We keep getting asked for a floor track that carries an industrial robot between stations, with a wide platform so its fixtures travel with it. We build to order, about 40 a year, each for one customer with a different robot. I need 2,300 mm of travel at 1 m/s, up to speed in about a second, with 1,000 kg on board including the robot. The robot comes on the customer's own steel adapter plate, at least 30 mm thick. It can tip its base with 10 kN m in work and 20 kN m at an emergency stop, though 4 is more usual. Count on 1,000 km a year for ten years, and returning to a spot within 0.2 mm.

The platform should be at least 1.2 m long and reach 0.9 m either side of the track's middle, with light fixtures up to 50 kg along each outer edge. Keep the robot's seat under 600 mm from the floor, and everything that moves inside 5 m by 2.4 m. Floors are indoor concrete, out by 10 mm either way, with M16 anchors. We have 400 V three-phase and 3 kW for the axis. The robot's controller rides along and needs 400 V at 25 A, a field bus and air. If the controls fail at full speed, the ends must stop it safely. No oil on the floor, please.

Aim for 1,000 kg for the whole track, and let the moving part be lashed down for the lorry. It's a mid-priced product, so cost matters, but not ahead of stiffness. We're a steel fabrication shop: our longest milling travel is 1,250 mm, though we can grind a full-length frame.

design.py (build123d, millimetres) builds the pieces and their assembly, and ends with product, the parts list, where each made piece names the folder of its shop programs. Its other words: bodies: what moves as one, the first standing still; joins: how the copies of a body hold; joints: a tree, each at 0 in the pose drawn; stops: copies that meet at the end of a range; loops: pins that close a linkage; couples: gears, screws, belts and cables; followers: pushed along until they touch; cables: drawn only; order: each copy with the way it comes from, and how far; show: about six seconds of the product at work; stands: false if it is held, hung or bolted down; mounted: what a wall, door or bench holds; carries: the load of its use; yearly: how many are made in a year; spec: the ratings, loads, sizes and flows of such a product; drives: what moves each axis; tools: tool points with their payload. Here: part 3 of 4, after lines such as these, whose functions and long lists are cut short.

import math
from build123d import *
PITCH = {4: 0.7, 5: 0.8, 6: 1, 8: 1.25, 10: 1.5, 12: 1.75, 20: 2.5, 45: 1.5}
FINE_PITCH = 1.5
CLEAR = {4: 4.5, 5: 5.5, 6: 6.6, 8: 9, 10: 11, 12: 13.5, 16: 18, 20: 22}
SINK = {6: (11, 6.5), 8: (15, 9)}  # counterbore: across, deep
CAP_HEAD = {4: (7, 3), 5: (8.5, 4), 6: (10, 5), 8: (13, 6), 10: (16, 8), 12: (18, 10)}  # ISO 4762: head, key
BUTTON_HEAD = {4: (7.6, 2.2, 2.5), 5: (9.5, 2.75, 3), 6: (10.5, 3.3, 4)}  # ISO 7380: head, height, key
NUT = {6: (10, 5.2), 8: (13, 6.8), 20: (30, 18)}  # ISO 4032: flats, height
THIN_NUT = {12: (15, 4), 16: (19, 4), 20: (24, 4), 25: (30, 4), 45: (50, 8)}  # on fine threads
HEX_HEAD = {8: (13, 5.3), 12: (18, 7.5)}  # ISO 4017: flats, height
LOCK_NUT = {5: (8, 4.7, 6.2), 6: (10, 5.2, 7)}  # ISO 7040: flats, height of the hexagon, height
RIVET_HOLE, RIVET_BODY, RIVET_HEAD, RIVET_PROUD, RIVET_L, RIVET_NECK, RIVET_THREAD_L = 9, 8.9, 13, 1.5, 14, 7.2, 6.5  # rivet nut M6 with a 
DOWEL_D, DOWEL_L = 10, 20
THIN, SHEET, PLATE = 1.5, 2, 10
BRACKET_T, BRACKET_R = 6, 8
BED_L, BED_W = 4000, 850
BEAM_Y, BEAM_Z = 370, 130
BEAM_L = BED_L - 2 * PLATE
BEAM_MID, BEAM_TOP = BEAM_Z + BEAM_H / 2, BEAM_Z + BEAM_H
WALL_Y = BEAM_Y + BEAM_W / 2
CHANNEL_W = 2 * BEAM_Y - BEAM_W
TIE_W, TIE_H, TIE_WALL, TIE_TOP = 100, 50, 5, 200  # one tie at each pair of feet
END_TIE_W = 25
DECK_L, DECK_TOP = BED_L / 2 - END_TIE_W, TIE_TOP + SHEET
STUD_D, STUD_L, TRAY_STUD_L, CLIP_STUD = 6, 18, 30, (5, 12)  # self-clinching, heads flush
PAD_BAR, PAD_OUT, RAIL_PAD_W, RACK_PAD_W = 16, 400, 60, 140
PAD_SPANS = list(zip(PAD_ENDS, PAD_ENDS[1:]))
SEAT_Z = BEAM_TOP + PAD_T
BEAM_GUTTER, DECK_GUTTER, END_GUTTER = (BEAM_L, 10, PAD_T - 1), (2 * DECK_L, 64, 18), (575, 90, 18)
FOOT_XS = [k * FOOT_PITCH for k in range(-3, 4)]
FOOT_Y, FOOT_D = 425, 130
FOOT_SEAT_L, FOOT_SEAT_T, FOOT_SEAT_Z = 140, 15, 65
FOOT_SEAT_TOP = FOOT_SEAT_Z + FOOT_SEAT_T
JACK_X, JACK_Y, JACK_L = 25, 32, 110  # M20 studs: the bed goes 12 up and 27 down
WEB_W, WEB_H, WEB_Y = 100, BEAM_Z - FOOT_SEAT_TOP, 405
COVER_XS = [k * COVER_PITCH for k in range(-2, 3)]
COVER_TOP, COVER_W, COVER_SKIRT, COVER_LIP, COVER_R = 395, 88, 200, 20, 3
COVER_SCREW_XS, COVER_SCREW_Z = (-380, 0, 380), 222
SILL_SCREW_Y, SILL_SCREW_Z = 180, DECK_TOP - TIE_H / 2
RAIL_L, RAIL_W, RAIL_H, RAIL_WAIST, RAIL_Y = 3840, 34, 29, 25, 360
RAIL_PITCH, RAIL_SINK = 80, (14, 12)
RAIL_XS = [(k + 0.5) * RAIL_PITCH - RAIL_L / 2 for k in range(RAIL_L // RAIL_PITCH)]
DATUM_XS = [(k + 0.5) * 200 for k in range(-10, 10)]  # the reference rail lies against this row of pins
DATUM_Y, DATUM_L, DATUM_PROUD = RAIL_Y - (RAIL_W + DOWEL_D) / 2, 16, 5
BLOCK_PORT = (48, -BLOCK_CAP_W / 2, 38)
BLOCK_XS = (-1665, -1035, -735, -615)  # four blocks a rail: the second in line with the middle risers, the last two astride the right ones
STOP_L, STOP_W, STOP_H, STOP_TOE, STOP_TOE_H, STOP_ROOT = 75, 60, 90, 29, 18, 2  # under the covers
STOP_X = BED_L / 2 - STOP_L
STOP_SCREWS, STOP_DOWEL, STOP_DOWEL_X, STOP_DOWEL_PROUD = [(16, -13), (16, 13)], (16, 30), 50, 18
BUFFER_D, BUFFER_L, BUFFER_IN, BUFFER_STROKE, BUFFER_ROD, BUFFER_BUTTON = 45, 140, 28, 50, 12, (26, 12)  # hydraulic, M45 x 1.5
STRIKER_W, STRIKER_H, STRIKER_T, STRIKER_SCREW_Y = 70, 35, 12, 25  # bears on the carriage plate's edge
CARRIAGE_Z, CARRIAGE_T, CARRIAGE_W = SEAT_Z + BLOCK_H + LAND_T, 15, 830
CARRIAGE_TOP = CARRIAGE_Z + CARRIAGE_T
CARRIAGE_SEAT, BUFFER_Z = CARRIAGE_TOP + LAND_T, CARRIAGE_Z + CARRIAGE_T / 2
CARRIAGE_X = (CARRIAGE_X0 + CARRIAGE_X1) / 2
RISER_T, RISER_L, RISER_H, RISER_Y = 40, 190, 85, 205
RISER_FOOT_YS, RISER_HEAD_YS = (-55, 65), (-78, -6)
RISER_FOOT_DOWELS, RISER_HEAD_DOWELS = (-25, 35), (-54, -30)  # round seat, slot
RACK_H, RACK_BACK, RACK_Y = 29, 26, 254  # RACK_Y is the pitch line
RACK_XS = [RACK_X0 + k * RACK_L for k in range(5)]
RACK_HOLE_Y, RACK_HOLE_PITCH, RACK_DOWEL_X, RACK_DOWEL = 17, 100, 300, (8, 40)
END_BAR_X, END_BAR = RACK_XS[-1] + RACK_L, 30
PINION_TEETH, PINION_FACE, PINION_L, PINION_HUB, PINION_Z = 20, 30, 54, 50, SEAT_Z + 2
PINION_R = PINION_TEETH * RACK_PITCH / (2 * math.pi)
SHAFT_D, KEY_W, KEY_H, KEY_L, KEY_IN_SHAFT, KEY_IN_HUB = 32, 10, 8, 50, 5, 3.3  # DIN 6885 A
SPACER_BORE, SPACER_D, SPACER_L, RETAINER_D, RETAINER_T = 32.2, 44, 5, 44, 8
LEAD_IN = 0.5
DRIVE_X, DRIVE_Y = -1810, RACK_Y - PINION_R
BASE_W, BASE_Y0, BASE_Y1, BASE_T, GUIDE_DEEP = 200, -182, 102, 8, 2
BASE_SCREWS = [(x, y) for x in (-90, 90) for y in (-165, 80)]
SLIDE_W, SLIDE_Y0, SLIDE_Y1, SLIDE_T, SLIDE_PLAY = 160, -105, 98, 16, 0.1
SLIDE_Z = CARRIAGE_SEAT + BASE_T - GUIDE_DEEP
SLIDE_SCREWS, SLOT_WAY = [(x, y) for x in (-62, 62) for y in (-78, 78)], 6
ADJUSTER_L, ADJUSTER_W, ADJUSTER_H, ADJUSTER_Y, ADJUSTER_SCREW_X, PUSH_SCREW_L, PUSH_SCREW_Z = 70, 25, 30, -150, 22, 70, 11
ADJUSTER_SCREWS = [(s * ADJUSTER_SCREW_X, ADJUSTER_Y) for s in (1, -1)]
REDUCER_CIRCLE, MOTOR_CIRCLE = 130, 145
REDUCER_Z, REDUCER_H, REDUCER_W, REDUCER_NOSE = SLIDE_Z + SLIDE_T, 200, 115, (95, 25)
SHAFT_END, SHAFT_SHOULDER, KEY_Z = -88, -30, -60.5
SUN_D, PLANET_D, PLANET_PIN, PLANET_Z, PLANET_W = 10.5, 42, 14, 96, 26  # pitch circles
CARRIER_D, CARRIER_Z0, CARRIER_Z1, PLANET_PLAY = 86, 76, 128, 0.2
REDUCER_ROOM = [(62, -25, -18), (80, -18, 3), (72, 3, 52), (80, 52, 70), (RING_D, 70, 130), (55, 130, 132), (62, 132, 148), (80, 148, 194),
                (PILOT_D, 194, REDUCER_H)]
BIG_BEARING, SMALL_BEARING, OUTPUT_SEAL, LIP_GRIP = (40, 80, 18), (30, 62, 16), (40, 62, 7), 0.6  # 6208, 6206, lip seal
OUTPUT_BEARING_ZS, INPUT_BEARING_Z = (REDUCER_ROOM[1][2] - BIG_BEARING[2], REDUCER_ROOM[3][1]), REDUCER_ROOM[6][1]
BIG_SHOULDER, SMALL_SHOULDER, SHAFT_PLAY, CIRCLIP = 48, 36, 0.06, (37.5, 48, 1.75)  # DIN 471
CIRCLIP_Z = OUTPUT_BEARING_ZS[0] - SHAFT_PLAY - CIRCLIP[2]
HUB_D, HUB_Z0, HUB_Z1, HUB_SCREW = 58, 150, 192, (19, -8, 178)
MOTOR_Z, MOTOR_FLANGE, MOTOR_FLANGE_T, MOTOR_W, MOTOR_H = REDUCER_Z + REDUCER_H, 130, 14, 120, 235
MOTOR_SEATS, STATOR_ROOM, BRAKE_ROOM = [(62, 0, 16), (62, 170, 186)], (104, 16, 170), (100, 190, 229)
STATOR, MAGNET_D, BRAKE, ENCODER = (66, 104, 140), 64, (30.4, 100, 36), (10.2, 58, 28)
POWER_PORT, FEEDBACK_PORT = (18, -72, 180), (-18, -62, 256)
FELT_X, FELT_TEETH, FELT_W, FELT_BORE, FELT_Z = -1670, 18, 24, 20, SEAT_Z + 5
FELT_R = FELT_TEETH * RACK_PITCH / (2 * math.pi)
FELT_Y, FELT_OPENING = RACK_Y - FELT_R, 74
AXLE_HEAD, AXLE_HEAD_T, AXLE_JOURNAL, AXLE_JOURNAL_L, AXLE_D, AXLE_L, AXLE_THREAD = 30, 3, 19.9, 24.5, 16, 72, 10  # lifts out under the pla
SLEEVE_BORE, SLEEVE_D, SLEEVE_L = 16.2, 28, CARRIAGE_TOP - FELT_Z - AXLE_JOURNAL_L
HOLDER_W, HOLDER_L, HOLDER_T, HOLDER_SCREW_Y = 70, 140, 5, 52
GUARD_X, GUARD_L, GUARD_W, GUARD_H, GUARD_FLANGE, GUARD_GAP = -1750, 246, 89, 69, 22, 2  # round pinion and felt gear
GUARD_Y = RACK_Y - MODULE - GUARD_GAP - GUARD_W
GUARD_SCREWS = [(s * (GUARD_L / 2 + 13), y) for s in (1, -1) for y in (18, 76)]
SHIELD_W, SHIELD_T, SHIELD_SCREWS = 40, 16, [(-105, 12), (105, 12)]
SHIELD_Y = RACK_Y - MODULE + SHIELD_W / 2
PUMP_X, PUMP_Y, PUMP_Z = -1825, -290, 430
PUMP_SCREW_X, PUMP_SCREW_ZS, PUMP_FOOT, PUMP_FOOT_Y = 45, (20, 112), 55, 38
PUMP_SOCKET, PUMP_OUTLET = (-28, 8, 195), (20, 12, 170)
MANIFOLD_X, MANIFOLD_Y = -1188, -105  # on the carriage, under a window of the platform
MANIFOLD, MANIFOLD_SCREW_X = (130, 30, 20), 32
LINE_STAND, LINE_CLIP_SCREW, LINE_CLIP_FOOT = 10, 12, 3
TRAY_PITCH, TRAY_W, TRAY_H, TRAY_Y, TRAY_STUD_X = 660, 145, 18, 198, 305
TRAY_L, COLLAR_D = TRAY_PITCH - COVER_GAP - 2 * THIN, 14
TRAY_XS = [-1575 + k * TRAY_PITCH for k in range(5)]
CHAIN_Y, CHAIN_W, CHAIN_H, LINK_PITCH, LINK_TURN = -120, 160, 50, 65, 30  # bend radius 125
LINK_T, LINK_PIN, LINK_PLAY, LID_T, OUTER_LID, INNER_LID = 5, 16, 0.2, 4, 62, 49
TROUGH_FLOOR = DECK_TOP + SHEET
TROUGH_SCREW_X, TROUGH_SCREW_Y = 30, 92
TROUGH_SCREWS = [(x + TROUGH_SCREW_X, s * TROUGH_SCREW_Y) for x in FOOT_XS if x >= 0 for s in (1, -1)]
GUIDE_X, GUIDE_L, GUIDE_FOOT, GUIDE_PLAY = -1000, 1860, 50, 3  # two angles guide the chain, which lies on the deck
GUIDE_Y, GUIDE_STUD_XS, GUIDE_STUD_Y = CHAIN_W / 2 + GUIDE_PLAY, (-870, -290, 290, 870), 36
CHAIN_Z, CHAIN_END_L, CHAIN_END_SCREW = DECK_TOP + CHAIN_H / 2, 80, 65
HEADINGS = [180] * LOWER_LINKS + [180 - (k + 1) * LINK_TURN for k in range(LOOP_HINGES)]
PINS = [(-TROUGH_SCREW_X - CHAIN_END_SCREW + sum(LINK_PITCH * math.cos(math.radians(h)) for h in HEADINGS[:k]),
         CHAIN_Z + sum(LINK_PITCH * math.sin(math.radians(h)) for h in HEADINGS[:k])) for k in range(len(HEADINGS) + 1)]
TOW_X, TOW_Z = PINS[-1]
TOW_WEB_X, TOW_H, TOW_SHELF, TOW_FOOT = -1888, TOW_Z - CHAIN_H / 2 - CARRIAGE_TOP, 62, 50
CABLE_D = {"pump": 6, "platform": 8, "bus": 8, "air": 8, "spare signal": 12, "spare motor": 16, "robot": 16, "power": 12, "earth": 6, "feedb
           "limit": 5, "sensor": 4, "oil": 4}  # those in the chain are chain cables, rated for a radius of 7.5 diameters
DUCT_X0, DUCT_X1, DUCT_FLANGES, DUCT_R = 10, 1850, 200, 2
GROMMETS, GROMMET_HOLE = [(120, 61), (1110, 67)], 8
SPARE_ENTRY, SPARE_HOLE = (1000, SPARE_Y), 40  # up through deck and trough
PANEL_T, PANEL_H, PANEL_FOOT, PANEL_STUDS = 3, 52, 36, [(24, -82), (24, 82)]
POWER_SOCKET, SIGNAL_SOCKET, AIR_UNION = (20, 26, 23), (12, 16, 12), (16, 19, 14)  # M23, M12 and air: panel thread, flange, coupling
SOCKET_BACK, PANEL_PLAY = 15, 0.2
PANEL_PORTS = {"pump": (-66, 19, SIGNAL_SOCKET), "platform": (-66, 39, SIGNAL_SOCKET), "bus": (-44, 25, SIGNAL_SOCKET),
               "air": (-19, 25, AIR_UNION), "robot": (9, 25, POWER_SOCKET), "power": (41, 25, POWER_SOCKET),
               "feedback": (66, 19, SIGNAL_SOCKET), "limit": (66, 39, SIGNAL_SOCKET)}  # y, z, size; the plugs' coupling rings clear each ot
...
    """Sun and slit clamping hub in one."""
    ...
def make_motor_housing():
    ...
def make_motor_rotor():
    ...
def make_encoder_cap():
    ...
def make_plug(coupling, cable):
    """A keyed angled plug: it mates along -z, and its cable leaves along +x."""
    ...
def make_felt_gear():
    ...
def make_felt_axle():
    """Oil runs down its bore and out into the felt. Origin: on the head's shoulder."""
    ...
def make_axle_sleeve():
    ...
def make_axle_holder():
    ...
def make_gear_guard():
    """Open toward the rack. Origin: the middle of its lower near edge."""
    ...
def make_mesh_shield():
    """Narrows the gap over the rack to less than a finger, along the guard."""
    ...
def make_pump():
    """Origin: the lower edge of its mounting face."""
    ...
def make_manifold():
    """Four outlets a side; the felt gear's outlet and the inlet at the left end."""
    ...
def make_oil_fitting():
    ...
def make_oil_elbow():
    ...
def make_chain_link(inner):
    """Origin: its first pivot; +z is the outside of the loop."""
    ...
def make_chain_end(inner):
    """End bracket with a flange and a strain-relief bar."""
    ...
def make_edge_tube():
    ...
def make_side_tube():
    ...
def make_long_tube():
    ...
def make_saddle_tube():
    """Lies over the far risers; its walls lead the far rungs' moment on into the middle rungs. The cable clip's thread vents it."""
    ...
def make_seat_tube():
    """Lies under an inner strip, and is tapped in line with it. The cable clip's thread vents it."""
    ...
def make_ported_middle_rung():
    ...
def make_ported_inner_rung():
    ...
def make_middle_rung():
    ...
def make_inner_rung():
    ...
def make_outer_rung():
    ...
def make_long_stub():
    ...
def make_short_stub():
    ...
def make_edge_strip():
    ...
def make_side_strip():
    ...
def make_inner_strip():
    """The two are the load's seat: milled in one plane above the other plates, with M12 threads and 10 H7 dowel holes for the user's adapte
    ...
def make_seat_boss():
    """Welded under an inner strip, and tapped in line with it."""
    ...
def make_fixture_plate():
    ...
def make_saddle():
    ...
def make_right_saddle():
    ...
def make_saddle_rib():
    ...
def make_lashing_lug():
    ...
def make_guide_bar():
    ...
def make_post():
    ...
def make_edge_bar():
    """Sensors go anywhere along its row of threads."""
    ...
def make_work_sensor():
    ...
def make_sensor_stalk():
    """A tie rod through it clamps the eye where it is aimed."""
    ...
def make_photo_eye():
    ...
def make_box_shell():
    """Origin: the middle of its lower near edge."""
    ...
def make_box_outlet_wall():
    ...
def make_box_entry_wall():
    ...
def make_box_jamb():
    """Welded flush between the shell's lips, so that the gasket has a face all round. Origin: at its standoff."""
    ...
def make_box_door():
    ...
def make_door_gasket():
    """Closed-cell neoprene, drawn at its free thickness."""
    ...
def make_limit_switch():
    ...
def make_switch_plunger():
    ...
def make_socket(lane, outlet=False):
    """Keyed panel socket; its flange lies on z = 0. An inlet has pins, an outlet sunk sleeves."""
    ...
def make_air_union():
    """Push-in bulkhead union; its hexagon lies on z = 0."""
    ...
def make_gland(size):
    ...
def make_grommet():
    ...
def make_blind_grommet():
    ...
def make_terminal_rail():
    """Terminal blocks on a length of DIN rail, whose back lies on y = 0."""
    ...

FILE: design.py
def make_cable_clip():
    """Holds the four lines to the box. Origin: on the face that it is screwed to, at its screw."""
    with BuildPart() as clip:
        Box(*CLIP, align=HANGING)
        fillet(clip.edges().filter_by(Axis.Y), 3)
        for lane, x in CLIP_WAYS.items():
            holes(CABLE_D[lane] + 0.2, CLIP[1], [(x, CLIP[1] / 2, -CLIP[2] / 2)], FAR)
        Hole(CLEAR[6] / 2)
    return clip.part


def make_line_clip():
    """Holds an oil tube or a thin lead, along x, off the face z = 0."""
    with BuildPart() as clip:
        with BuildSketch(Plane.YZ):
            Rectangle(LINE_CLIP_SCREW + 6, LINE_CLIP_FOOT, align=(Align.MAX, Align.MIN))
            Rectangle(6, LINE_STAND, align=(Align.CENTER, Align.MIN))
            with Locations((0, LINE_STAND)):
                Circle(4.5)
                Circle(CABLE_D["limit"] / 2, mode=Mode.SUBTRACT)
        extrude(amount=6, both=True)
        holes(CLEAR[5], LINE_CLIP_FOOT, [CLIP_SEAT.position])
    return clip.part


def make_earth_lug():
    with BuildPart() as lug:
        with BuildSketch():
            Circle(6)
            Rectangle(14, 5, align=(Align.MIN, Align.CENTER))
            Circle(3.2, mode=Mode.SUBTRACT)
        extrude(amount=EARTH_LUG_T)
        with Locations(facing(EARTH_LUG_MOUTH, RIGHT)):
            Cylinder(4, 13, align=HANGING)
        holes(CABLE_D["earth"] + 0.2, 8, [EARTH_LUG_MOUTH], RIGHT)
    return lug.part


# ---- Standard fasteners
def make_rod(size, length):
    with BuildPart() as rod:
        Cylinder(size / 2, length, align=HANGING)
        chamfer(rod.edges().sort_by(Axis.Z)[0], LEAD_IN)
    return rod.part

def make_cap_screw(size, length):
    head, key = CAP_HEAD[size]
    with BuildPart() as screw:
        Cylinder(head / 2, size, align=ON_FLOOR)
        chamfer(screw.edges().sort_by(Axis.Z)[-1], size / 10)
        add(make_rod(size, length))
        extrude(hexagon(key, size), -0.55 * size, mode=Mode.SUBTRACT)
    return screw.part


def make_button_screw(size, length):
    head, height, key = BUTTON_HEAD[size]
    with BuildPart() as screw:
        Cylinder(head / 2, height, align=ON_FLOOR)
        fillet(screw.edges().sort_by(Axis.Z)[-1], 0.8 * height)
        add(make_rod(size, length))
        extrude(hexagon(key, height), -0.6 * height, mode=Mode.SUBTRACT)
    return screw.part


def make_hex_bolt(size, length):
    flats, height = HEX_HEAD[size]
    with BuildPart() as bolt:
        extrude(hexagon(flats), height)
        add(make_rod(size, length))
    return bolt.part


def make_lock_washer():
    """DIN 6797 A, M6: its teeth bite through to the metal."""
    with BuildPart() as washer:
        with BuildSketch():
            Circle(5.5)
            Circle(3.2, mode=Mode.SUBTRACT)
            with PolarLocations(5.5, 8):
                Rectangle(2, 1.5, mode=Mode.SUBTRACT)
        extrude(amount=LOCK_WASHER_T)
    return washer.part


def make_nut(size, flats, height):
    with BuildPart() as nut:
        extrude(hexagon(flats), height)
        Hole(size / 2)
    return nut.part


def make_thin_nut(size):
    return make_nut(size, *THIN_NUT[size])


def make_lock_nut(size):
    flats, hex_height, height = LOCK_NUT[size]
    with BuildPart() as nut:
        extrude(hexagon(flats), hex_height)
        steps([(flats - 0.6, hex_height, height)])
        chamfer(nut.edges().sort_by(Axis.Z)[-1], LEAD_IN)
        Hole(size / 2)
    return nut.part


def make_rivet_nut():
    with BuildPart() as nut:
        steps([(RIVET_HEAD, 0, RIVET_PROUD), (RIVET_BODY, -RIVET_L, 0)])
        chamfer(nut.edges().sort_by(Axis.Z)[0], 0.4)
        with Locations((0, 0, -RIVET_PROUD)), PolarLocations(RIVET_BODY / 2, 24):  # straight knurl
            Box(0.3, 0.5, RIVET_L, align=HANGING, mode=Mode.SUBTRACT)
        steps([(6, -RIVET_L, 0), (RIVET_NECK, RIVET_THREAD_L - RIVET_L, RIVET_PROUD)], Mode.SUBTRACT)
    return nut.part


def make_round_nut(size, rows):
    with BuildPart() as nut:
        steps(rows)
        Hole(size / 2)
    return nut.part


def make_dowel(d=DOWEL_D, length=DOWEL_L):
    with BuildPart() as dowel:
        Cylinder(d / 2, length, align=ON_FLOOR)
        chamfer(end_circles(dowel), d / 10)
    return dowel.part


def make_clinch_stud(size=STUD_D, length=STUD_L):
    with BuildPart() as stud:
        Cylinder(size / 2, length, align=ON_FLOOR)
        chamfer(stud.edges().sort_by(Axis.Z)[-1], LEAD_IN)
    return stud.part


# ---- Where each copy stands
def turned(side):
    return Rot(0, 0, 0 if side > 0 else 180)


def standing(spots, z, normal=UP, dx=0, dy=0):
    return [facing(point, normal) for point in level(spots, z, dx, dy)]


def plugged(port, normal):
    return Location(Plane(port, x_dir=DOWN, z_dir=normal))


def behind(ports, wall):
    """Where the lock nuts of those sockets or glands lie."""
    return [at * facing((0, 0, -wall), DOWN) for at in ports]


def meshing(z, radius):
    """Turns a wheel whose middle lies at z into a gap of the rack."""
    return Rot(0, 0, 90 + twist(z - SEAT_Z - RACK_H / 2, radius))


ACROSS, CROSSWISE, ROLLED = Location(Plane.YZ), Rot(0, 0, -90), Rot(180, 0, 0)
RACK_PADS, RAIL_PADS = ("Rack pad", "Second rack pad", "Third rack pad", "Fourth rack pad"), ("Left rail pad", "Rail pad", "Right rail pad")
CARRIAGE_PADS, SADDLE_PLATES = ("Datum pad", "Block pad", "Riser pad", "Drive pad"), ("Saddle", "Right saddle")
NEAR_PADS = [turned(-1) * Pos(middle(span), RAIL_PAD_Y, BEAM_TOP) for span in PAD_SPANS]
FEET = [Pos(x, s * FOOT_Y, 0) * turned(s) for s in SIDES for x in FOOT_XS]
JACKS = [foot * Pos(s * JACK_X, JACK_Y, 0) for foot in FEET for s in SIDES]
COVERS = [Pos(x, s * WALL_Y, COVER_TOP) * turned(s) for s in SIDES for x in COVER_XS]
STOPS = [Pos(e * STOP_X, s * BEAM_Y, SEAT_Z) * turned(e) for e in SIDES for s in SIDES]
BUFFERS = [stop * Location(Plane((STOP_TOE + BUFFER_IN, 0, BUFFER_Z - SEAT_Z), x_dir=FAR, z_dir=LEFT)) for stop in STOPS]
STRIKER_SEATS = [Pos(x, y, BUFFER_Z) * turned(e) * ACROSS for x, y, e in STRIKERS]
TRAYS = [Pos(x, TRAY_Y, DECK_TOP) for x in TRAY_XS]
BLOCKS = [Pos(x, s * RAIL_Y, SEAT_Z) * turned(s) for s in SIDES for x in BLOCK_XS]
SWITCHES = [Pos(x, SWITCH_Y, SWITCH_Z) for x in SWITCH_XS]
WALL_CLIPS = [Location(Plane((x, CHAIN_Y + GUIDE_Y + SHEET, LEAD_Z), x_dir=LEFT, z_dir=FAR)) for x in LEAD_CLIP_XS]
LINKS = [Pos(x, CHAIN_Y, z) * Rot(0, -heading, 0) for (x, z), heading in zip(PINS, HEADINGS)]
SOCKETS = {lane: facing((DUCT_X1 + PANEL_T, CHAIN_Y + y, TROUGH_FLOOR + z), RIGHT) for lane, (y, z, _) in PANEL_PORTS.items()}
DRIVE, FELT, PUMP = Pos(DRIVE_X, DRIVE_Y, 0), Pos(FELT_X, FELT_Y, 0), Pos(PUMP_X, PUMP_Y, PUMP_Z)
REDUCER, MOTOR = DRIVE * Pos(0, 0, REDUCER_Z), DRIVE * Pos(0, 0, MOTOR_Z)
OUTPUT = REDUCER * meshing(PINION_Z + PINION_FACE / 2, PINION_R)
PLATFORM, FRAME = Pos(PLATFORM_X, 0, 0), Pos(PLATFORM_X, 0, FRAME_MID)
BOX = PLATFORM * Pos(BOX_X, BOX_Y, BOX_Z)
GLANDS = {lane: BOX * facing((-BOX_L / 2 - THIN, y, z), LEFT) for lane, (y, z, _) in BOX_ENTRIES.items()}
OUTLETS = {lane: BOX * facing((BOX_L / 2 + THIN, y, z), RIGHT) for lane, (y, z, _) in BOX_OUTLETS.items()}
SERVICE_GLANDS, SENSOR_GLANDS = [[GLANDS[lane] for lane, (*_, size) in BOX_ENTRIES.items() if size == kind] for kind in (MID_GLAND, SMALL_GLAND)]
CLIPS = [(PLATFORM_X + CLIP_X, y) for y in (INNER_Y, OUTER_Y)]
# Earth points: the bare face, and how many lugs lie on it under the toothed washer. The site's own conductor brings its lug.
STUD_EARTHS = {
    "site": (Pos(*SITE_EARTH, DECK_TOP), 0),
    **{name: (Pos(x, CHAIN_Y + y, TROUGH_FLOOR), 2) for name, (x, y) in zip(("power", "robot"), EARTH_STUDS)},
    "duct": (Pos(*DUCT_STUD) * Pos(0, CHAIN_Y, TROUGH_FLOOR + CHAIN_H - THIN) * turned(-1) * ROLLED, 1),
    "box": (BOX * Location(Plane((BOX_STUD[0], THIN, BOX_STUD[1]), x_dir=RIGHT, z_dir=FAR)), 1),
    "shell": (BOX * plugged((DOOR_STUD[0], THIN, DOOR_STUD[1]), FAR), 1),
    "door": (BOX * plugged((DOOR_STUD[0], DOOR_Y, DOOR_STUD[1]), NEAR), 1),
}
SCREW_EARTHS = {
    "carriage": (Pos(*EARTH_SCREW, CARRIAGE_TOP) * turned(-1), 1),
    "bond": (Pos(*BOND_SCREW, CARRIAGE_TOP), 1),
    "saddle": (PLATFORM * Pos(SADDLES[0][0] + SADDLE_BOND_X, 0, SADDLE_Z) * turned(-1) * ROLLED, 1),
}
EARTHS = {**STUD_EARTHS, **SCREW_EARTHS}
LUGS = {(name, k): at * Pos(0, 0, k * EARTH_LUG_T) * turned(SIDES[k]) for name, (at, count) in EARTHS.items() for k in range(count)}
LOCK_WASHERS = {name: at * Pos(0, 0, count * EARTH_LUG_T) for name, (at, count) in EARTHS.items()}
GUIDE_BAR_SCREWS = [(PLATFORM_X + GUIDE_BAR_X, -y) for y in (OUTER_Y, STUB_Y)]
ADJUSTER_FACE = DRIVE * facing((0, ADJUSTER_Y - ADJUSTER_W / 2, SLIDE_Z + PUSH_SCREW_Z), NEAR)

PLACES = {
    "Beam": [Pos(0, s * BEAM_Y, BEAM_MID) * turned(s) for s in SIDES],
    "Beam cap": [Pos(e * BEAM_L / 2, s * BEAM_Y, BEAM_MID) * turned(e) * ACROSS for s in SIDES for e in SIDES],
    "Cross tie": [Pos(x, 0, TIE_TOP - TIE_H / 2) for x in FOOT_XS],
    "End tie": [turned(e) * Pos((BED_L - END_TIE_W) / 2, 0, SILL_SCREW_Z) for e in SIDES],
    **{piece: [Pos(middle(span), RACK_PAD_Y, BEAM_TOP)] for piece, span in zip(RACK_PADS, PAD_SPANS)},
    "Right rail pad": NEAR_PADS[:1],
    "Rail pad": NEAR_PADS[1:-1],
    "Left rail pad": NEAR_PADS[-1:],
    "Left deck": [Pos(0, 0, TIE_TOP)],
    "Right deck": [Pos(0, 0, TIE_TOP)],
    "Deck stud": standing(DECK_STUDS, TIE_TOP),
    "Tray stud": standing(TRAY_STUDS, TIE_TOP),
    "Beam gutter": [Pos(0, s * (PAD_OUT + BEAM_GUTTER[1]), BEAM_TOP) * turned(-s) for s in SIDES],
    "Deck gutter": [Pos(0, DECK_GUTTER[1] - CHANNEL_W / 2, DECK_TOP) * turned(-1)],
    "End gutter": [Pos(DECK_L - END_GUTTER[0] / 2, CHANNEL_W / 2 - END_GUTTER[1], DECK_TOP)],
    "Foot web": [foot * Pos(0, WEB_Y - FOOT_Y, FOOT_SEAT_TOP) for foot in FEET],
    "Foot gusset": [foot * Pos(x, WALL_Y - FOOT_Y, FOOT_SEAT_TOP) * ACROSS for foot in FEET for x in (WEB_W / 2, -WEB_W / 2 - PLATE)],
    "Foot seat": [foot * Pos(0, 0, FOOT_SEAT_Z) for foot in FEET],
    "Floor plate": FEET,
    "Jack stud": [jack * Pos(0, 0, JACK_L) for jack in JACKS],
    "Levelling nut": [jack * facing((0, 0, FOOT_SEAT_Z), DOWN) for jack in JACKS],
    "Foot lock nut": [jack * Pos(0, 0, FOOT_SEAT_TOP) for jack in JACKS],
    "Datum pin": [Pos(x, DATUM_Y, SEAT_Z + DATUM_PROUD - DATUM_L) for x in DATUM_XS],
    "Rail": [Pos(0, s * RAIL_Y, SEAT_Z) for s in SIDES],
    "Rail screw": [Pos(x, s * RAIL_Y, SEAT_Z + RAIL_H - RAIL_SINK[1]) for s in SIDES for x in RAIL_XS],
    "Rack": [Pos(x, RACK_Y, SEAT_Z) for x in RACK_XS],
    "Rack end bar": [Pos(END_BAR_X, RACK_Y, SEAT_Z)],
    "Rack screw": standing(RACK_SCREWS, SEAT_Z + RACK_H - SINK[8][1]) + standing(END_BAR_SCREWS, SEAT_Z + END_BAR - SINK[8][1]),
    "Rack dowel": standing(RACK_DOWELS, SEAT_Z + RACK_H - RACK_DOWEL[1]),
    "Stop block": STOPS,
    "Stop dowel": [stop * Pos(STOP_DOWEL_X, 0, STOP_DOWEL_PROUD - STOP_DOWEL[1]) for stop in STOPS],
    "Stop screw": [stop * Pos(x, y, STOP_TOE_H) for stop in STOPS for x, y in STOP_SCREWS],
    "Buffer": BUFFERS,
    "Buffer plunger": BUFFERS,
    "Buffer nut": [at * Pos(0, 0, BUFFER_IN) for at in BUFFERS],
    "Cover": COVERS,
    "Cover screw": [cover * facing((x, SHEET, COVER_SCREW_Z - COVER_TOP), FAR) for cover in COVERS for x in COVER_SCREW_XS],
    "End plate": [turned(e) * Pos(BED_L / 2, 0, BEAM_Z) * ACROSS for e in SIDES],
    "End plate screw": [turned(e) * facing((BED_L / 2 + PLATE, y, z), RIGHT) for e in SIDES for y, z in END_SCREWS],
    "Drip tray": TRAYS,
    "Tray end": [tray * turned(e) * Pos(TRAY_L / 2, 0, 0) * ACROSS for tray in TRAYS for e in SIDES],
    "Tray collar": standing(TRAY_STUDS, DECK_TOP + THIN),
    "Tray nut": standing(TRAY_STUDS, DECK_TOP + TRAY_H),
    "Trough": [Pos(0, CHAIN_Y, DECK_TOP)],
    "Chain guide": [Pos(GUIDE_X, CHAIN_Y + s * GUIDE_Y, DECK_TOP) * turned(s) for s in SIDES],
    "Switch bracket": [Pos(SWITCH_XS[0], SWITCH_WALL_Y, TROUGH_FLOOR)],
    "Guide nut": standing(GUIDE_STUDS, TROUGH_FLOOR) + standing(SWITCH_STUDS, TROUGH_FLOOR + SHEET),
    "Duct": [Pos(DUCT_X0, CHAIN_Y, TROUGH_FLOOR)],
    "Duct earth stud": standing([DUCT_STUD], TROUGH_FLOOR + CHAIN_H, DOWN, dy=CHAIN_Y),
    "Duct screw": standing(TROUGH_SCREWS, TROUGH_FLOOR + THIN, dy=CHAIN_Y),
    "Grommet": standing(GROMMETS, TROUGH_FLOOR + CHAIN_H, dy=CHAIN_Y),
    "Blind grommet": standing([SPARE_ENTRY], TROUGH_FLOOR, dy=CHAIN_Y),
    "Socket panel": [Pos(DUCT_X1, CHAIN_Y, TROUGH_FLOOR)],
    "Panel nut": standing(PANEL_STUDS, TROUGH_FLOOR + PANEL_T, UP, DUCT_X1, CHAIN_Y),
    "Power socket": [SOCKETS["power"]],
    "Robot socket": [SOCKETS["robot"]],
    "Power socket nut": behind([SOCKETS["power"], SOCKETS["robot"]], PANEL_T),
    "Signal socket": [SOCKETS["feedback"]],
    "Limit socket": [SOCKETS["limit"]],
    "Pump socket": [SOCKETS["pump"]],
    "Sensor socket": [SOCKETS["platform"]],
    "Bus socket": [SOCKETS["bus"]],
    "Signal socket nut": behind([SOCKETS[lane] for lane, (*_, size) in PANEL_PORTS.items() if size == SIGNAL_SOCKET], PANEL_T),
    "Air union": [SOCKETS["air"], OUTLETS["air"]],
    "Air union nut": behind([SOCKETS["air"]], PANEL_T) + behind([OUTLETS["air"]], THIN),
    "Earth lug": list(LUGS.values()),
    "Earth lock washer": list(LOCK_WASHERS.values()),
    "Earth nut": [LOCK_WASHERS[name] * Pos(0, 0, LOCK_WASHER_T) for name in STUD_EARTHS],
    "Earth screw": [LOCK_WASHERS[name] * Pos(0, 0, LOCK_WASHER_T) for name in SCREW_EARTHS],
    "Lead clip": WALL_CLIPS,
    "Lead clip stud": [clip * Pos(0, -LINE_CLIP_SCREW, -SHEET) for clip in WALL_CLIPS],
    "Lead clip nut": [clip * CLIP_SEAT for clip in WALL_CLIPS],
    "Limit switch": SWITCHES,
    "Switch plunger": SWITCHES,
    "Switch screw": [at * facing((s * SWITCH_SCREW_X, SWITCH[1] / 2 + SHEET, SWITCH_SCREW_Z), FAR) for at in SWITCHES for s in SIDES],
    "Chain fixed end": [Pos(PINS[0][0], CHAIN_Y, CHAIN_Z)],
    "Inner chain link": LINKS[0::2],
    "Outer chain link": LINKS[1::2],
    "Chain moving end": [Pos(TOW_X, CHAIN_Y, TOW_Z)],
    "Chain screw": [Pos(PINS[0][0] + CHAIN_END_SCREW, CHAIN_Y + s * TROUGH_SCREW_Y, DECK_TOP + LID_T) for s in SIDES],
    "Tow screw": [Pos(TOW_X + CHAIN_END_SCREW, CHAIN_Y + s * TROUGH_SCREW_Y, CARRIAGE_TOP + TOW_H + LID_T) for s in SIDES],
    "Guide block": BLOCKS,
    "Oil fitting": [block * facing(BLOCK_PORT, NEAR) for block in BLOCKS],
    "Carriage plate": [Pos(CARRIAGE_X, 0, CARRIAGE_Z)],
    "Datum pad": [Pos(x, RAIL_Y, CARRIAGE_Z) * ROLLED for x in BLOCK_XS],
    "Block pad": [Pos(x, -RAIL_Y, CARRIAGE_Z) * turned(-1) * ROLLED for x in BLOCK_XS],
    "Riser pad": [Pos(x, s * RISER_Y, CARRIAGE_TOP) * turned(s) for x, s in RISERS],
    "Drive pad": [DRIVE * Pos(0, 0, CARRIAGE_TOP)],
    "Block screw": standing(BLOCK_SCREWS, CARRIAGE_TOP),
    "Striker": STRIKER_SEATS,
    "Striker screw": [at * Pos(s * STRIKER_SCREW_Y, 0, STRIKER_T - SINK[6][1]) for at in STRIKER_SEATS for s in SIDES],
    "Carriage dowel": standing(CARRIAGE_DOWELS, CARRIAGE_SEAT - DOWEL_L / 2),
    "Riser": [Pos(x, s * RISER_Y, CARRIAGE_SEAT) * turned(s) for x, s in RISERS],
    "Riser screw": standing(RISER_SCREWS, CARRIAGE_Z, DOWN),
    "Switch flag": [Pos(FLAG_X, SWITCH_Y, CARRIAGE_Z)],
    "Flag screw": standing(FLAG_SCREWS, CARRIAGE_Z - SHEET, DOWN),
    "Gear guard": [Pos(GUARD_X, GUARD_Y, CARRIAGE_Z - GUARD_H)],
    "Guard screw": standing(GUARD_SCREWS, CARRIAGE_Z - THIN, DOWN, GUARD_X, GUARD_Y),
    "Mesh shield": [Pos(GUARD_X, SHIELD_Y, CARRIAGE_Z - SHIELD_T)],
    "Shield screw": standing(SHIELD_SCREWS, CARRIAGE_Z - SHIELD_T, DOWN, GUARD_X, SHIELD_Y),
    "Oil manifold": [Pos(MANIFOLD_X, MANIFOLD_Y, CARRIAGE_TOP)],
    "Manifold screw": standing(MANIFOLD_SCREWS, CARRIAGE_TOP + MANIFOLD[2]),
    "Tube clip": UNDER_CLIPS,
    "Tube clip screw": [clip * CLIP_SEAT for clip in UNDER_CLIPS],
    "Chain bracket": [Pos(TOW_WEB_X, CHAIN_Y, CARRIAGE_TOP)],
    "Pump bracket": [Pos(PUMP_X, PUMP_Y, CARRIAGE_TOP)],
    "Bracket screw": standing(BRACKET_SCREWS, CARRIAGE_TOP + BRACKET_T),
    "Oil pump": [PUMP],
    "Pump screw": [PUMP * facing((s * PUMP_SCREW_X, BRACKET_T, z), FAR) for s in SIDES for z in PUMP_SCREW_ZS],
    "Drive base": [DRIVE * Pos(0, 0, CARRIAGE_SEAT)],
    "Base screw": standing(BASE_SCREWS, CARRIAGE_SEAT + BASE_T, UP, DRIVE_X, DRIVE_Y),
    "Slide plate": [DRIVE * Pos(0, 0, SLIDE_Z)],
    "Slide washer": standing(SLIDE_SCREWS, REDUCER_Z, UP, DRIVE_X, DRIVE_Y),
    "Slide screw": standing(SLIDE_SCREWS, REDUCER_Z + 2, UP, DRIVE_X, DRIVE_Y),
    "Adjuster block": [DRIVE * Pos(0, ADJUSTER_Y, SLIDE_Z)],
    "Adjuster screw": standing(ADJUSTER_SCREWS, SLIDE_Z + ADJUSTER_H - SINK[8][1], UP, DRIVE_X, DRIVE_Y),
    "Push screw": [DRIVE * facing((0, SLIDE_Y0 - PUSH_SCREW_L, SLIDE_Z + PUSH_SCREW_Z), NEAR)],
    "Push screw nut": [ADJUSTER_FACE],
    "Reducer housing": [REDUCER],
    "Reducer bearing": [REDUCER * Pos(0, 0, z) for z in OUTPUT_BEARING_ZS],
    "Reducer input bearing": [REDUCER * Pos(0, 0, INPUT_BEARING_Z)],
    "Reducer seal": [REDUCER * Pos(0, 0, REDUCER_ROOM[0][1])],
    "Reducer output": [OUTPUT],
    "Reducer circlip": [OUTPUT * Pos(0, 0, CIRCLIP_Z)],
    "Reducer planet": [OUTPUT * Rot(0, 0, 120 * k) * Pos((SUN_D + PLANET_D) / 2, 0, PLANET_Z) for k in range(3)],
    "Reducer input": [REDUCER],
    "Hub screw": [REDUCER * facing(HUB_SCREW, NEAR)],
    "Reducer screw": standing(bolt_square(REDUCER_CIRCLE), SLIDE_Z + SINK[8][1], DOWN, DRIVE_X, DRIVE_Y),
    "Pinion": [OUTPUT * Pos(0, 0, PINION_Z - REDUCER_Z)],
    "Pinion key": [OUTPUT * Location(Plane((SHAFT_D / 2 - KEY_IN_SHAFT, 0, KEY_Z), x_dir=UP, z_dir=RIGHT))],
    "Pinion spacer": [DRIVE * Pos(0, 0, PINION_Z + PINION_L)],
    "Pinion retainer": [DRIVE * Pos(0, 0, PINION_Z - RETAINER_T)],
    "Pinion screw": [DRIVE * facing((0, 0, PINION_Z - RETAINER_T), DOWN)],
    "Motor housing": [MOTOR],
    "Motor stator": [MOTOR * Pos(0, 0, middle(STATOR_ROOM[1:]) - STATOR[2] / 2)],
    "Motor bearing": [MOTOR * Pos(0, 0, z) for _, z, _ in MOTOR_SEATS],
    "Motor brake": [MOTOR * Pos(0, 0, BRAKE_ROOM[2] - BRAKE[2])],
    "Motor encoder": [MOTOR * Pos(0, 0, MOTOR_H)],
    "Encoder cap": [MOTOR * Pos(0, 0, MOTOR_H)],
    "Motor rotor": [MOTOR],
    "Motor screw": standing(bolt_square(MOTOR_CIRCLE), MOTOR_Z + MOTOR_FLANGE_T, UP, DRIVE_X, DRIVE_Y),
    "Power plug": [MOTOR * plugged(POWER_PORT, NEAR)],
    "Signal plug": [MOTOR * plugged(FEEDBACK_PORT, NEAR)],
    "Pump plug": [PUMP * plugged(PUMP_SOCKET, FAR)],
    "Felt gear": [FELT * Pos(0, 0, FELT_Z) * meshing(FELT_Z + FELT_W / 2, FELT_R)],
    "Felt axle": [FELT * Pos(0, 0, FELT_Z)],
    "Axle sleeve": [FELT * Pos(0, 0, CARRIAGE_TOP - SLEEVE_L)],
    "Axle holder": [FELT * Pos(0, 0, CARRIAGE_TOP)],
    "Axle nut": [FELT * Pos(0, 0, CARRIAGE_TOP + HOLDER_T)],
    "Holder screw": standing(HOLDER_SCREWS, CARRIAGE_TOP + HOLDER_T),
    "Oil elbow": [FELT * Pos(0, 0, FELT_Z + AXLE_L)],
    "Edge tube": [FRAME * turned(s) * Pos(0, (PLATFORM_W - TUBE) / 2, 0) for s in SIDES],
    "Side tube": [FRAME * turned(e) * Pos((PLATFORM_L - TUBE) / 2, 0, 0) * CROSSWISE for e in SIDES],
    "Long tube": [FRAME * Pos(0, -OUTER_Y, 0)],
    "Saddle tube": [FRAME * Pos(0, INNER_Y, 0)],
    "Seat tube": [FRAME * Pos(0, y, 0) for y in SEAT_TUBE_YS],
    "Middle rung": [FRAME * Pos(CROSS_XS[0], 0, 0) * CROSSWISE],
    "Ported middle rung": [FRAME * Pos(CROSS_XS[1], 0, 0) * CROSSWISE],
    "Inner rung": [FRAME * Pos(CROSS_XS[0], s * middle(INNER_RUNG), 0) * CROSSWISE for s in SIDES],
    "Ported inner rung": [FRAME * Pos(CROSS_XS[1], s * middle(INNER_RUNG), 0) * CROSSWISE for s in SIDES],
    "Outer rung": [FRAME * Pos(x, s * middle(OUTER_RUNG), 0) * CROSSWISE for s in SIDES for x in CROSS_XS],
    "Long stub": [FRAME * Pos(middle(LONG_STUB), s * STUB_Y, 0) for s in SIDES],
    "Short stub": [FRAME * Pos(middle(SHORT_STUB), s * STUB_Y, 0) for s in SIDES],
    "Saddle": [PLATFORM * Pos(x, 0, SADDLE_Z) * turned(way) for x, way in SADDLES],
    "Right saddle": [PLATFORM * Pos(RIGHT_SADDLE_X, 0, SADDLE_Z)],
    "Saddle rib": [PLATFORM * Pos(x, y, FRAME_Z) * turned(s) * Pos(-RIB_T / 2, TUBE / 2, 0) * ACROSS for x in RIB_XS for y in (-INNER_Y, INNER_Y) for s in SIDES],

    "Lashing lug": [PLATFORM * Pos(x - SADDLE_W / 2, s * LUG_Y, SADDLE_Z) for x in (SADDLES[1][0], RIGHT_SADDLE_X) for s in SIDES],
    "Saddle dowel": [Pos(x, RISER_Y + y, FRAME_Z - DOWEL_L) for x, y in zip(RISER_XS[::2], RISER_HEAD_DOWELS)],
    "Saddle screw": [Pos(x, s * (RISER_Y + y), FRAME_Z) for x, s in RISERS for y in RISER_HEAD_YS],
    "Edge strip": [PLATFORM * side * Pos(0, EDGE_STRIP_Y, 0) for side in (Pos(0, 0, FRAME_TOP), Pos(0, 0, PLATFORM_TOP) * ROLLED)],
    "Side strip": [PLATFORM * turned(e) * Pos(SIDE_STRIP_X, 0, FRAME_TOP) for e in SIDES],
    "Inner strip": [PLATFORM * Pos(0, y, FRAME_TOP) for y in INNER_STRIP_YS],
    "Seat boss": standing(SEAT_BOSSES, FRAME_TOP - BOSS_H, UP, PLATFORM_X),
    "Fixture plate": [PLATFORM * Pos(FIXTURE_X, middle(FIXTURE_SPAN), FRAME_TOP)],
    "Rivet nut": [*[PLATFORM * facing((x, PLATFORM_W / 2, POST_Z + z), FAR) for z in POST_SCREW_ZS[:2] for x in POST_XS],
                  *standing(GUIDE_BAR_SCREWS, FRAME_TOP), *standing(BOX_SCREWS, FRAME_Z, DOWN, PLATFORM_X)],
    "Guide bar": [PLATFORM * Pos(GUIDE_BAR_X, middle(GUIDE_BAR_SPAN), GUIDE_BAR_Z)],
    "Guide bar screw": standing(GUIDE_BAR_SCREWS, GUIDE_BAR_Z + GUIDE_BAR),
    "Post": [PLATFORM * Pos(x, POST_Y, POST_Z) for x in POST_XS],
    "Post screw": [PLATFORM * facing((x, POST_Y + POST_T, POST_Z + z), FAR) for z in POST_SCREW_ZS for x in POST_XS],
    "Edge bar": [PLATFORM * Pos(EDGE_BAR_X, EDGE_BAR_Y, EDGE_BAR_TOP)],
    "Work sensor": [PLATFORM * Pos(SENSOR_X, EDGE_BAR_Y, EDGE_BAR_TOP)],
    "Sensor screw": [PLATFORM * Pos(SENSOR_X + s * EDGE_BAR_PITCH / 2, EDGE_BAR_Y, EDGE_BAR_TOP + SENSOR[2]) for s in SIDES],
    "Sensor stalk": [PLATFORM * Pos(EYE_X, EDGE_BAR_Y, EDGE_BAR_TOP)],
    "Stalk rod": [PLATFORM * Pos(EYE_X, EDGE_BAR_Y, EYE_Z + 12)],
    "Stalk nut": [PLATFORM * facing((EYE_X, EDGE_BAR_Y, EDGE_BAR_TOP - EDGE_BAR), DOWN)],
    "Photo eye": [PLATFORM * Pos(EYE_X, EDGE_BAR_Y, EYE_Z)],
    "Box shell": [BOX],
    "Box entry wall": [BOX * Pos(-BOX_L / 2 - THIN, 0, 0) * ACROSS],
    "Box outlet wall": [BOX * Pos(BOX_L / 2, 0, 0) * ACROSS],
    "Box jamb": [BOX * Pos(s * JAMB_X, BOX_D, BOX_H / 2) * Location(Plane.XZ) * turned(s) for s in SIDES],
    "Door standoff": [BOX * facing((x, BOX_D - THIN, z), FAR) for x, z in DOOR_SCREWS],
    "Door gasket": [BOX * Pos(0, (BOX_D + DOOR_Y + GASKET_T) / 2, 0) * Location(Plane.XZ)],
    "Box door": [BOX * Pos(0, DOOR_Y + SHEET, 0) * Location(Plane.XZ)],
    "Door screw": [BOX * facing((x, DOOR_Y + SHEET, z), FAR) for x, z in DOOR_SCREWS],
    "Box washer": standing(BOX_SCREWS, HANGER_Z - THIN, DOWN, PLATFORM_X),
    "Box screw": standing(BOX_SCREWS, HANGER_Z - THIN - HANGER_WASHER[2], DOWN, PLATFORM_X),
    "Box earth stud": [EARTHS[name][0] * Pos(0, 0, -wall) for name, wall in (("box", THIN), ("shell", THIN), ("door", SHEET))],
    "Outlet": [OUTLETS["robot"]],
    "Outlet nut": behind([OUTLETS["robot"]], THIN),
    "Bus outlet": [OUTLETS["bus"]],
    "Bus outlet nut": behind([OUTLETS["bus"]], THIN),
    "Standoff": [BOX * facing((x, 0, z), FAR) for x, z in TERMINAL_SCREWS],
    "Terminal rail": [BOX * Pos(x, STANDOFF_L, TERMINAL_Z) for x in TERMINAL_XS.values()],
    "Terminal screw": [BOX * facing((x, STANDOFF_L + 3, z), FAR) for x, z in TERMINAL_SCREWS],
    "Supply gland": [GLANDS["robot"]],
    "Supply gland nut": behind([GLANDS["robot"]], THIN),
    "Service gland": SERVICE_GLANDS,
    "Service gland nut": behind(SERVICE_GLANDS, THIN),
    "Sensor gland": SENSOR_GLANDS,
    "Sensor gland nut": behind(SENSOR_GLANDS, THIN),
    "Cable clip": [Pos(x, y, FRAME_Z) for x, y in CLIPS],
    "Clip screw": standing(CLIPS, FRAME_Z - CLIP[2], DOWN),
}


def placed(name, piece):
    return [at * piece for at in PLACES[name]]


if __name__ == "__main__":
    assembly = Compound(children=[
        *placed("Beam", make_beam()),  # Beam
        *placed("Beam cap", make_beam_cap()),  # Beam cap
        *placed("Cross tie", make_cross_tie()),  # Cross tie
        *placed("End tie", make_end_tie()),  # End tie
        *placed("Rack pad", make_rack_pad()),  # Rack pad
        *placed("Second rack pad", make_second_rack_pad()),  # Second rack pad
        *placed("Third rack pad", make_third_rack_pad()),  # Third rack pad
        *placed("Fourth rack pad", make_fourth_rack_pad()),  # Fourth rack pad
        *placed("Rail pad", make_rail_pad()),  # Rail pad
        *placed("Left rail pad", make_left_rail_pad()),  # Left rail pad
        *placed("Right rail pad", make_right_rail_pad()),  # Right rail pad
        *placed("Left deck", make_left_deck()),  # Left deck
        *placed("Right deck", make_right_deck()),  # Right deck
        *placed("Deck stud", make_clinch_stud()),  # Deck stud
        *placed("Tray stud", make_clinch_stud(length=TRAY_STUD_L)),  # Tray stud
        *placed("Beam gutter", make_beam_gutter()),  # Beam gutter
        *placed("Deck gutter", make_deck_gutter()),  # Deck gutter
        *placed("End gutter", make_end_gutter()),  # End gutter
        *placed("Foot web", make_foot_web()),  # Foot web
        *placed("Foot gusset", make_foot_gusset()),  # Foot gusset
        *placed("Foot seat", make_foot_seat()),  # Foot seat
        *placed("Floor plate", make_floor_plate()),  # Floor plate
        *placed("Jack stud", make_rod(20, JACK_L)),  # Jack stud
        *placed("Levelling nut", make_nut(20, *NUT[20])),  # Levelling nut
        *placed("Foot lock nut", make_nut(20, *NUT[20])),  # Foot lock nut
        *placed("Datum pin", make_dowel(length=DATUM_L)),  # Datum pin
        *placed("Rail", make_rail()),  # Rail
        *placed("Rail screw", make_cap_screw(8, 30)),  # Rail screw
        *placed("Rack", make_rack()),  # Rack
        *placed("Rack end bar", make_rack_end_bar()),  # Rack end bar
        *placed("Rack screw", make_cap_screw(8, 35)),  # Rack screw
        *placed("Rack dowel", make_dowel(*RACK_DOWEL)),  # Rack dowel
        *placed("Stop block", make_stop_block()),  # Stop block
        *placed("Stop dowel", make_dowel(*STOP_DOWEL)),  # Stop dowel
        *placed("Stop screw", make_cap_screw(10, 35)),  # Stop screw
        *placed("Buffer", make_buffer()),  # Buffer
        *placed("Buffer plunger", make_buffer_plunger()),  # Buffer plunger
        *placed("Buffer nut", make_thin_nut(BUFFER_D)),  # Buffer nut
        *placed("Cover", make_cover()),  # Cover
        *placed("Cover screw", make_button_screw(5, 10)),  # Cover screw
        *placed("End plate", make_end_plate()),  # End plate
        *placed("End plate screw", make_cap_screw(8, 20)),  # End plate screw
        *placed("Drip tray", make_drip_tray()),  # Drip tray
        *placed("Tray end", make_tray_end()),  # Tray end
        *placed("Tray collar", make_tray_collar()),  # Tray collar
        *placed("Tray nut", make_round_nut(6, [(12, 0, 7.8), (24, 7.8, 13.8)])),  # Tray nut
        *placed("Trough", make_trough()),  # Trough
        *placed("Chain guide", make_chain_guide()),  # Chain guide
        *placed("Switch bracket", make_switch_bracket()),  # Switch bracket
        *placed("Guide nut", make_lock_nut(6)),  # Guide nut
        *placed("Duct", make_duct()),  # Duct
        *placed("Duct earth stud", make_clinch_stud()),  # Duct earth stud
        *placed("Duct screw", make_button_screw(5, 12)),  # Duct screw
        *placed("Grommet", make_grommet()),  # Grommet
        *placed("Blind grommet", make_blind_grommet()),  # Blind grommet
        *placed("Socket panel", make_socket_panel()),  # Socket panel
        *placed("Panel nut", make_lock_nut(6)),  # Panel nut
        *placed("Power socket", make_socket("power")),  # Power socket
        *placed("Robot socket", make_socket("robot")),  # Robot socket
        *placed("Power socket nut", make_thin_nut(POWER_SOCKET[0])),  # Power socket nut
        *placed("Signal socket", make_socket("feedback")),  # Signal socket
        *placed("Limit socket", make_socket("limit")),  # Limit socket
        *placed("Pump socket", make_socket("pump")),  # Pump socket
        *placed("Sensor socket", make_socket("platform")),  # Sensor socket
        *placed("Bus socket", make_socket("bus")),  # Bus socket
        *placed("Signal socket nut", make_thin_nut(SIGNAL_SOCKET[0])),  # Signal socket nut
        *placed("Air union", make_air_union()),  # Air union
        *placed("Air union nut", make_thin_nut(AIR_UNION[0])),  # Air union nut
        *placed("Earth lug", make_earth_lug()),  # Earth lug
        *placed("Earth lock washer", make_lock_washer()),  # Earth lock washer
        *placed("Earth nut", make_nut(6, *NUT[6])),  # Earth nut
        *placed("Earth screw", make_cap_screw(6, 10)),  # Earth screw
        *placed("Lead clip", make_line_clip()),  # Lead clip
        *placed("Lead clip stud", make_clinch_stud(*CLIP_STUD)),  # Lead clip stud
        *placed("Lead clip nut", make_lock_nut(5)),  # Lead clip nut
        *placed("Limit switch", make_limit_switch()),  # Limit switch
        *placed("Switch plunger", make_switch_plunger()),  # Switch plunger
        *placed("Switch screw", make_cap_screw(4, 10)),  # Switch screw
        *placed("Chain fixed end", make_chain_end(inner=False)),  # Chain fixed end
        *placed("Inner chain link", make_chain_link(inner=True)),  # Inner chain link
        *placed("Outer chain link", make_chain_link(inner=False)),  # Outer chain link
        *placed("Chain moving end", make_chain_end(inner=True)),  # Chain moving end
        *placed("Chain screw", make_cap_screw(5, 16)),  # Chain screw
        *placed("Tow screw", make_cap_screw(5, 10)),  # Tow screw
        *placed("Guide block", make_guide_block()),  # Guide block
        *placed("Oil fitting", make_oil_fitting()),  # Oil fitting
        *placed("Carriage plate", make_carriage_plate()),  # Carriage plate
        *placed("Datum pad", make_datum_pad()),  # Datum pad
        *placed("Block pad", make_block_pad()),  # Block pad
        *placed("Riser pad", make_riser_pad()),  # Riser pad
        *placed("Drive pad", make_drive_pad()),  # Drive pad
        *placed("Block screw", make_cap_screw(10, 30)),  # Block screw
        *placed("Striker", make_striker()),  # Striker
        *placed("Striker screw", make_cap_screw(6, 16)),  # Striker screw
        *placed("Carriage dowel", make_dowel()),  # Carriage dowel
        *placed("Riser", make_riser()),  # Riser
        *placed("Riser screw", make_cap_screw(10, 35)),  # Riser screw
        *placed("Switch flag", make_switch_flag()),  # Switch flag
        *placed("Flag screw", make_button_screw(5, 10)),  # Flag screw
        *placed("Gear guard", make_gear_guard()),  # Gear guard
        *placed("Guard screw", make_button_screw(5, 10)),  # Guard screw
        *placed("Mesh shield", make_mesh_shield()),  # Mesh shield
        *placed("Shield screw", make_button_screw(5, 25)),  # Shield screw
        *placed("Oil manifold", make_manifold()),  # Oil manifold
        *placed("Manifold screw", make_cap_screw(5, 30)),  # Manifold screw
        *placed("Tube clip", make_line_clip()),  # Tube clip
        *placed("Tube clip screw", make_button_screw(5, 12)),  # Tube clip screw
        *placed("Chain bracket", make_chain_bracket()),  # Chain bracket
        *placed("Pump bracket", make_pump_bracket()),  # Pump bracket
        *placed("Bracket screw", make_cap_screw(8, 20)),  # Bracket screw
        *placed("Oil pump", make_pump()),  # Oil pump
        *placed("Pump screw", make_cap_screw(6, 16)),  # Pump screw
        *placed("Drive base", make_drive_base()),  # Drive base
        *placed("Base screw", make_cap_screw(8, 25)),  # Base screw
        *placed("Slide plate", make_slide_plate()),  # Slide plate
        *placed("Slide washer", make_ring(10.5, 20, 2)),  # Slide washer
        *placed("Slide screw", make_cap_screw(10, 40)),  # Slide screw
        *placed("Adjuster block", make_adjuster_block()),  # Adjuster block
        *placed("Adjuster screw", make_cap_screw(8, 40)),  # Adjuster screw
        *placed("Push screw", make_hex_bolt(8, PUSH_SCREW_L)),  # Push screw
        *placed("Push screw nut", make_nut(8, *NUT[8])),  # Push screw nut
        *placed("Reducer housing", make_reducer_housing()),  # Reducer housing
        *placed("Reducer bearing", make_ring(*BIG_BEARING, 1)),  # Reducer bearing
        *placed("Reducer input bearing", make_ring(*SMALL_BEARING, 1)),  # Reducer input bearing
        *placed("Reducer seal", make_shaft_seal(*OUTPUT_SEAL)),  # Reducer seal
        *placed("Reducer output", make_reducer_output()),  # Reducer output
        *placed("Reducer circlip", make_ring(*CIRCLIP)),  # Reducer circlip
        *placed("Reducer planet", make_ring(PLANET_PIN + SHAFT_PLAY, PLANET_D - PLANET_PLAY, PLANET_W)),  # Reducer planet
        *placed("Reducer input", make_reducer_input()),  # Reducer input
        *placed("Hub screw", make_cap_screw(6, 25)),  # Hub screw
        *placed("Reducer screw", make_cap_screw(8, 25)),  # Reducer screw
        *placed("Pinion", make_pinion()),  # Pinion
        *placed("Pinion key", make_key()),  # Pinion key
        *placed("Pinion spacer", make_pinion_spacer()),  # Pinion spacer
        *placed("Pinion retainer", make_pinion_retainer()),  # Pinion retainer
        *placed("Pinion screw", make_hex_bolt(12, 35)),  # Pinion screw
        *placed("Motor housing", make_motor_housing()),  # Motor housing
        *placed("Motor stator", make_ring(*STATOR)),  # Motor stator
        *placed("Motor bearing", make_ring(*SMALL_BEARING, 1)),  # Motor bearing
        *placed("Motor brake", make_ring(*BRAKE)),  # Motor brake
        *placed("Motor encoder", make_ring(*ENCODER)),  # Motor encoder
        *placed("Encoder cap", make_encoder_cap()),  # Encoder cap
        *placed("Motor rotor", make_motor_rotor()),  # Motor rotor
        *placed("Motor screw", make_cap_screw(8, 30)),  # Motor screw
        *placed("Power plug", make_plug(POWER_SOCKET[2], CABLE_D["power"])),  # Power plug
        *placed("Signal plug", make_plug(SIGNAL_SOCKET[2], CABLE_D["feedback"])),  # Signal plug
        *placed("Pump plug", make_plug(SIGNAL_SOCKET[2], CABLE_D["pump"])),  # Pump plug
        *placed("Felt gear", make_felt_gear()),  # Felt gear
        *placed("Felt axle", make_felt_axle()),  # Felt axle
        *placed("Axle sleeve", make_axle_sleeve()),  # Axle sleeve
        *placed("Axle holder", make_axle_holder()),  # Axle holder
        *placed("Axle nut", make_thin_nut(AXLE_D)),  # Axle nut
        *placed("Holder screw", make_cap_screw(8, 16)),  # Holder screw
        *placed("Oil elbow", make_oil_elbow()),  # Oil elbow
        *placed("Edge tube", make_edge_tube()),  # Edge tube
        *placed("Side tube", make_side_tube()),  # Side tube
        *placed("Long tube", make_long_tube()),  # Long tube
        *placed("Saddle tube", make_saddle_tube()),  # Saddle tube
        *placed("Seat tube", make_seat_tube()),  # Seat tube
        *placed("Middle rung", make_middle_rung()),  # Middle rung
        *placed("Ported middle rung", make_ported_middle_rung()),  # Ported middle rung
        *placed("Inner rung", make_inner_rung()),  # Inner rung
        *placed("Ported inner rung", make_ported_inner_rung()),  # Ported inner rung
        *placed("Outer rung", make_outer_rung()),  # Outer rung
        *placed("Long stub", make_long_stub()),  # Long stub
        *placed("Short stub", make_short_stub()),  # Short stub
        *placed("Saddle", make_saddle()),  # Saddle
        *placed("Right saddle", make_right_saddle()),  # Right saddle
        *placed("Saddle rib", make_saddle_rib()),  # Saddle rib
        *placed("Lashing lug", make_lashing_lug()),  # Lashing lug
        *placed("Saddle dowel", make_dowel()),  # Saddle dowel
        *placed("Saddle screw", make_cap_screw(12, 30)),  # Saddle screw
        *placed("Edge strip", make_edge_strip()),  # Edge strip
        *placed("Side strip", make_side_strip()),  # Side strip
        *placed("Inner strip", make_inner_strip()),  # Inner strip
        *placed("Seat boss", make_seat_boss()),  # Seat boss
        *placed("Fixture plate", make_fixture_plate()),  # Fixture plate
        *placed("Rivet nut", make_rivet_nut()),  # Rivet nut
        *placed("Guide bar", make_guide_bar()),  # Guide bar
        *placed("Guide bar screw", make_cap_screw(6, 35)),  # Guide bar screw
        *placed("Post", make_post()),  # Post
        *placed("Post screw", make_button_screw(6, 25)),  # Post screw
        *placed("Edge bar", make_edge_bar()),  # Edge bar
        *placed("Work sensor", make_work_sensor()),  # Work sensor
        *placed("Sensor screw", make_cap_screw(6, 40)),  # Sensor screw
        *placed("Sensor stalk", make_sensor_stalk()),  # Sensor stalk
        *placed("Stalk rod", make_rod(6, STALK_ROD_L)),  # Stalk rod
        *placed("Stalk nut", make_lock_nut(6)),  # Stalk nut
        *placed("Photo eye", make_photo_eye()),  # Photo eye
        *placed("Box shell", make_box_shell()),  # Box shell
        *placed("Box entry wall", make_box_entry_wall()),  # Box entry wall
        *placed("Box outlet wall", make_box_outlet_wall()),  # Box outlet wall
        *placed("Box door", make_box_door()),  # Box door
        *placed("Box jamb", make_box_jamb()),  # Box jamb
        *placed("Door standoff", make_ring(4, STANDOFF_D, DOOR_STANDOFF_L)),  # Door standoff
        *placed("Door gasket", make_door_gasket()),  # Door gasket
        *placed("Door screw", make_button_screw(4, 8)),  # Door screw
        *placed("Box washer", make_ring(*HANGER_WASHER)),  # Box washer
        *placed("Box screw", make_cap_screw(6, 20)),  # Box screw
        *placed("Box earth stud", make_clinch_stud()),  # Box earth stud
        *placed("Outlet", make_socket("robot", outlet=True)),  # Outlet
        *placed("Outlet nut", make_thin_nut(POWER_SOCKET[0])),  # Outlet nut
        *placed("Bus outlet", make_socket("bus", outlet=True)),  # Bus outlet
        *placed("Bus outlet nut", make_thin_nut(SIGNAL_SOCKET[0])),  # Bus outlet nut
        *placed("Standoff", make_ring(4, STANDOFF_D, STANDOFF_L)),  # Standoff
        *placed("Terminal rail", make_terminal_rail()),  # Terminal rail
        *placed("Terminal screw", make_button_screw(4, 10)),  # Terminal screw
        *placed("Supply gland", make_gland(BIG_GLAND)),  # Supply gland
        *placed("Supply gland nut", make_thin_nut(BIG_GLAND[0])),  # Supply gland nut
        *placed("Service gland", make_gland(MID_GLAND)),  # Service gland
        *placed("Service gland nut", make_thin_nut(MID_GLAND[0])),  # Service gland nut
        *placed("Sensor gland", make_gland(SMALL_GLAND)),  # Sensor gland
        *placed("Sensor gland nut", make_thin_nut(SMALL_GLAND[0])),  # Sensor gland nut
        *placed("Cable clip", make_cable_clip()),  # Cable clip
        *placed("Clip screw", make_cap_screw(6, 40)),  # Clip screw
    ])


# ---- The product
def every(*pieces):
    return [f"{piece}-{k + 1}" for piece in pieces for k in range(len(PLACES[piece]))]


def made(finish, *pieces, material="mild steel S235"):
    return {piece: {"folder": piece.lower().replace(" ", "_"), "material": material, "finish": finish} for piece in pieces}


def bought(name, material, finish, grams, *threads):
    return {"bought": name, "material": material, "finish": finish, "grams": grams, "threads": [t for group in threads for t in group]}


def thread(d, depth, mouths, normal=UP, male=False, pitch=None):
    return [{"male": male, "d": d, "pitch": pitch or PITCH[d], "from": list(p), "to": list(Vector(p) - Vector(normal) * depth)} for p in mouths]


def stub_thread(d, depth, pitch=None):
    return thread(d, depth, [(0, 0, 0)], male=True, pitch=pitch)


def thin_nut(size, grams, pitch=FINE_PITCH, material="brass", finish="nickel"):
    height = THIN_NUT[size][1]
    return bought(f"lock nut M{size} x {pitch:g}", material, finish, grams, thread(size, height, [(0, 0, height)], pitch=pitch))


def m23_socket(kind):
    return bought(f"panel socket M23, {kind}, 630 V 28 A", "brass", "nickel", 60, stub_thread(POWER_SOCKET[0], SOCKET_BACK, FINE_PITCH))


def m12_socket(kind):
    return bought(f"panel socket M12 {kind}", "brass", "nickel", 16, stub_thread(SIGNAL_SOCKET[0], SOCKET_BACK, 1))


def gland(size, cables, grams):
    return bought(f"cable gland M{size[0]} x 1.5, cable {cables} mm, IP68", "PA6", "black plastic", grams, stub_thread(size[0], 8, FINE_PITCH))


GUIDE = "profile rail and carriage 35, flanged, 3840 long, four carriages, 49.5 kN"
DAMPER = "hydraulic safety shock absorber M45 x 1.5, stroke 50, 1200 J, with return spring and stop collar"
GEARBOX = "planetary reducer 115, 10:1, shaft 32, 220 N m rated, 400 N m peak"
SERVO = "AC servo motor 130, 400 V 3 kW 6.5 A, 3000 rpm, 9.55 N m, with 24 V brake, absolute encoder and PTC thermal protector"
DRAG_CHAIN = "drag chain 160 x 50, pitch 65, radius 125, half enclosed, with end brackets and cable clamps"
LIMIT = "limit switch with roller plunger, normally closed, 24 V 2 A, IP67"
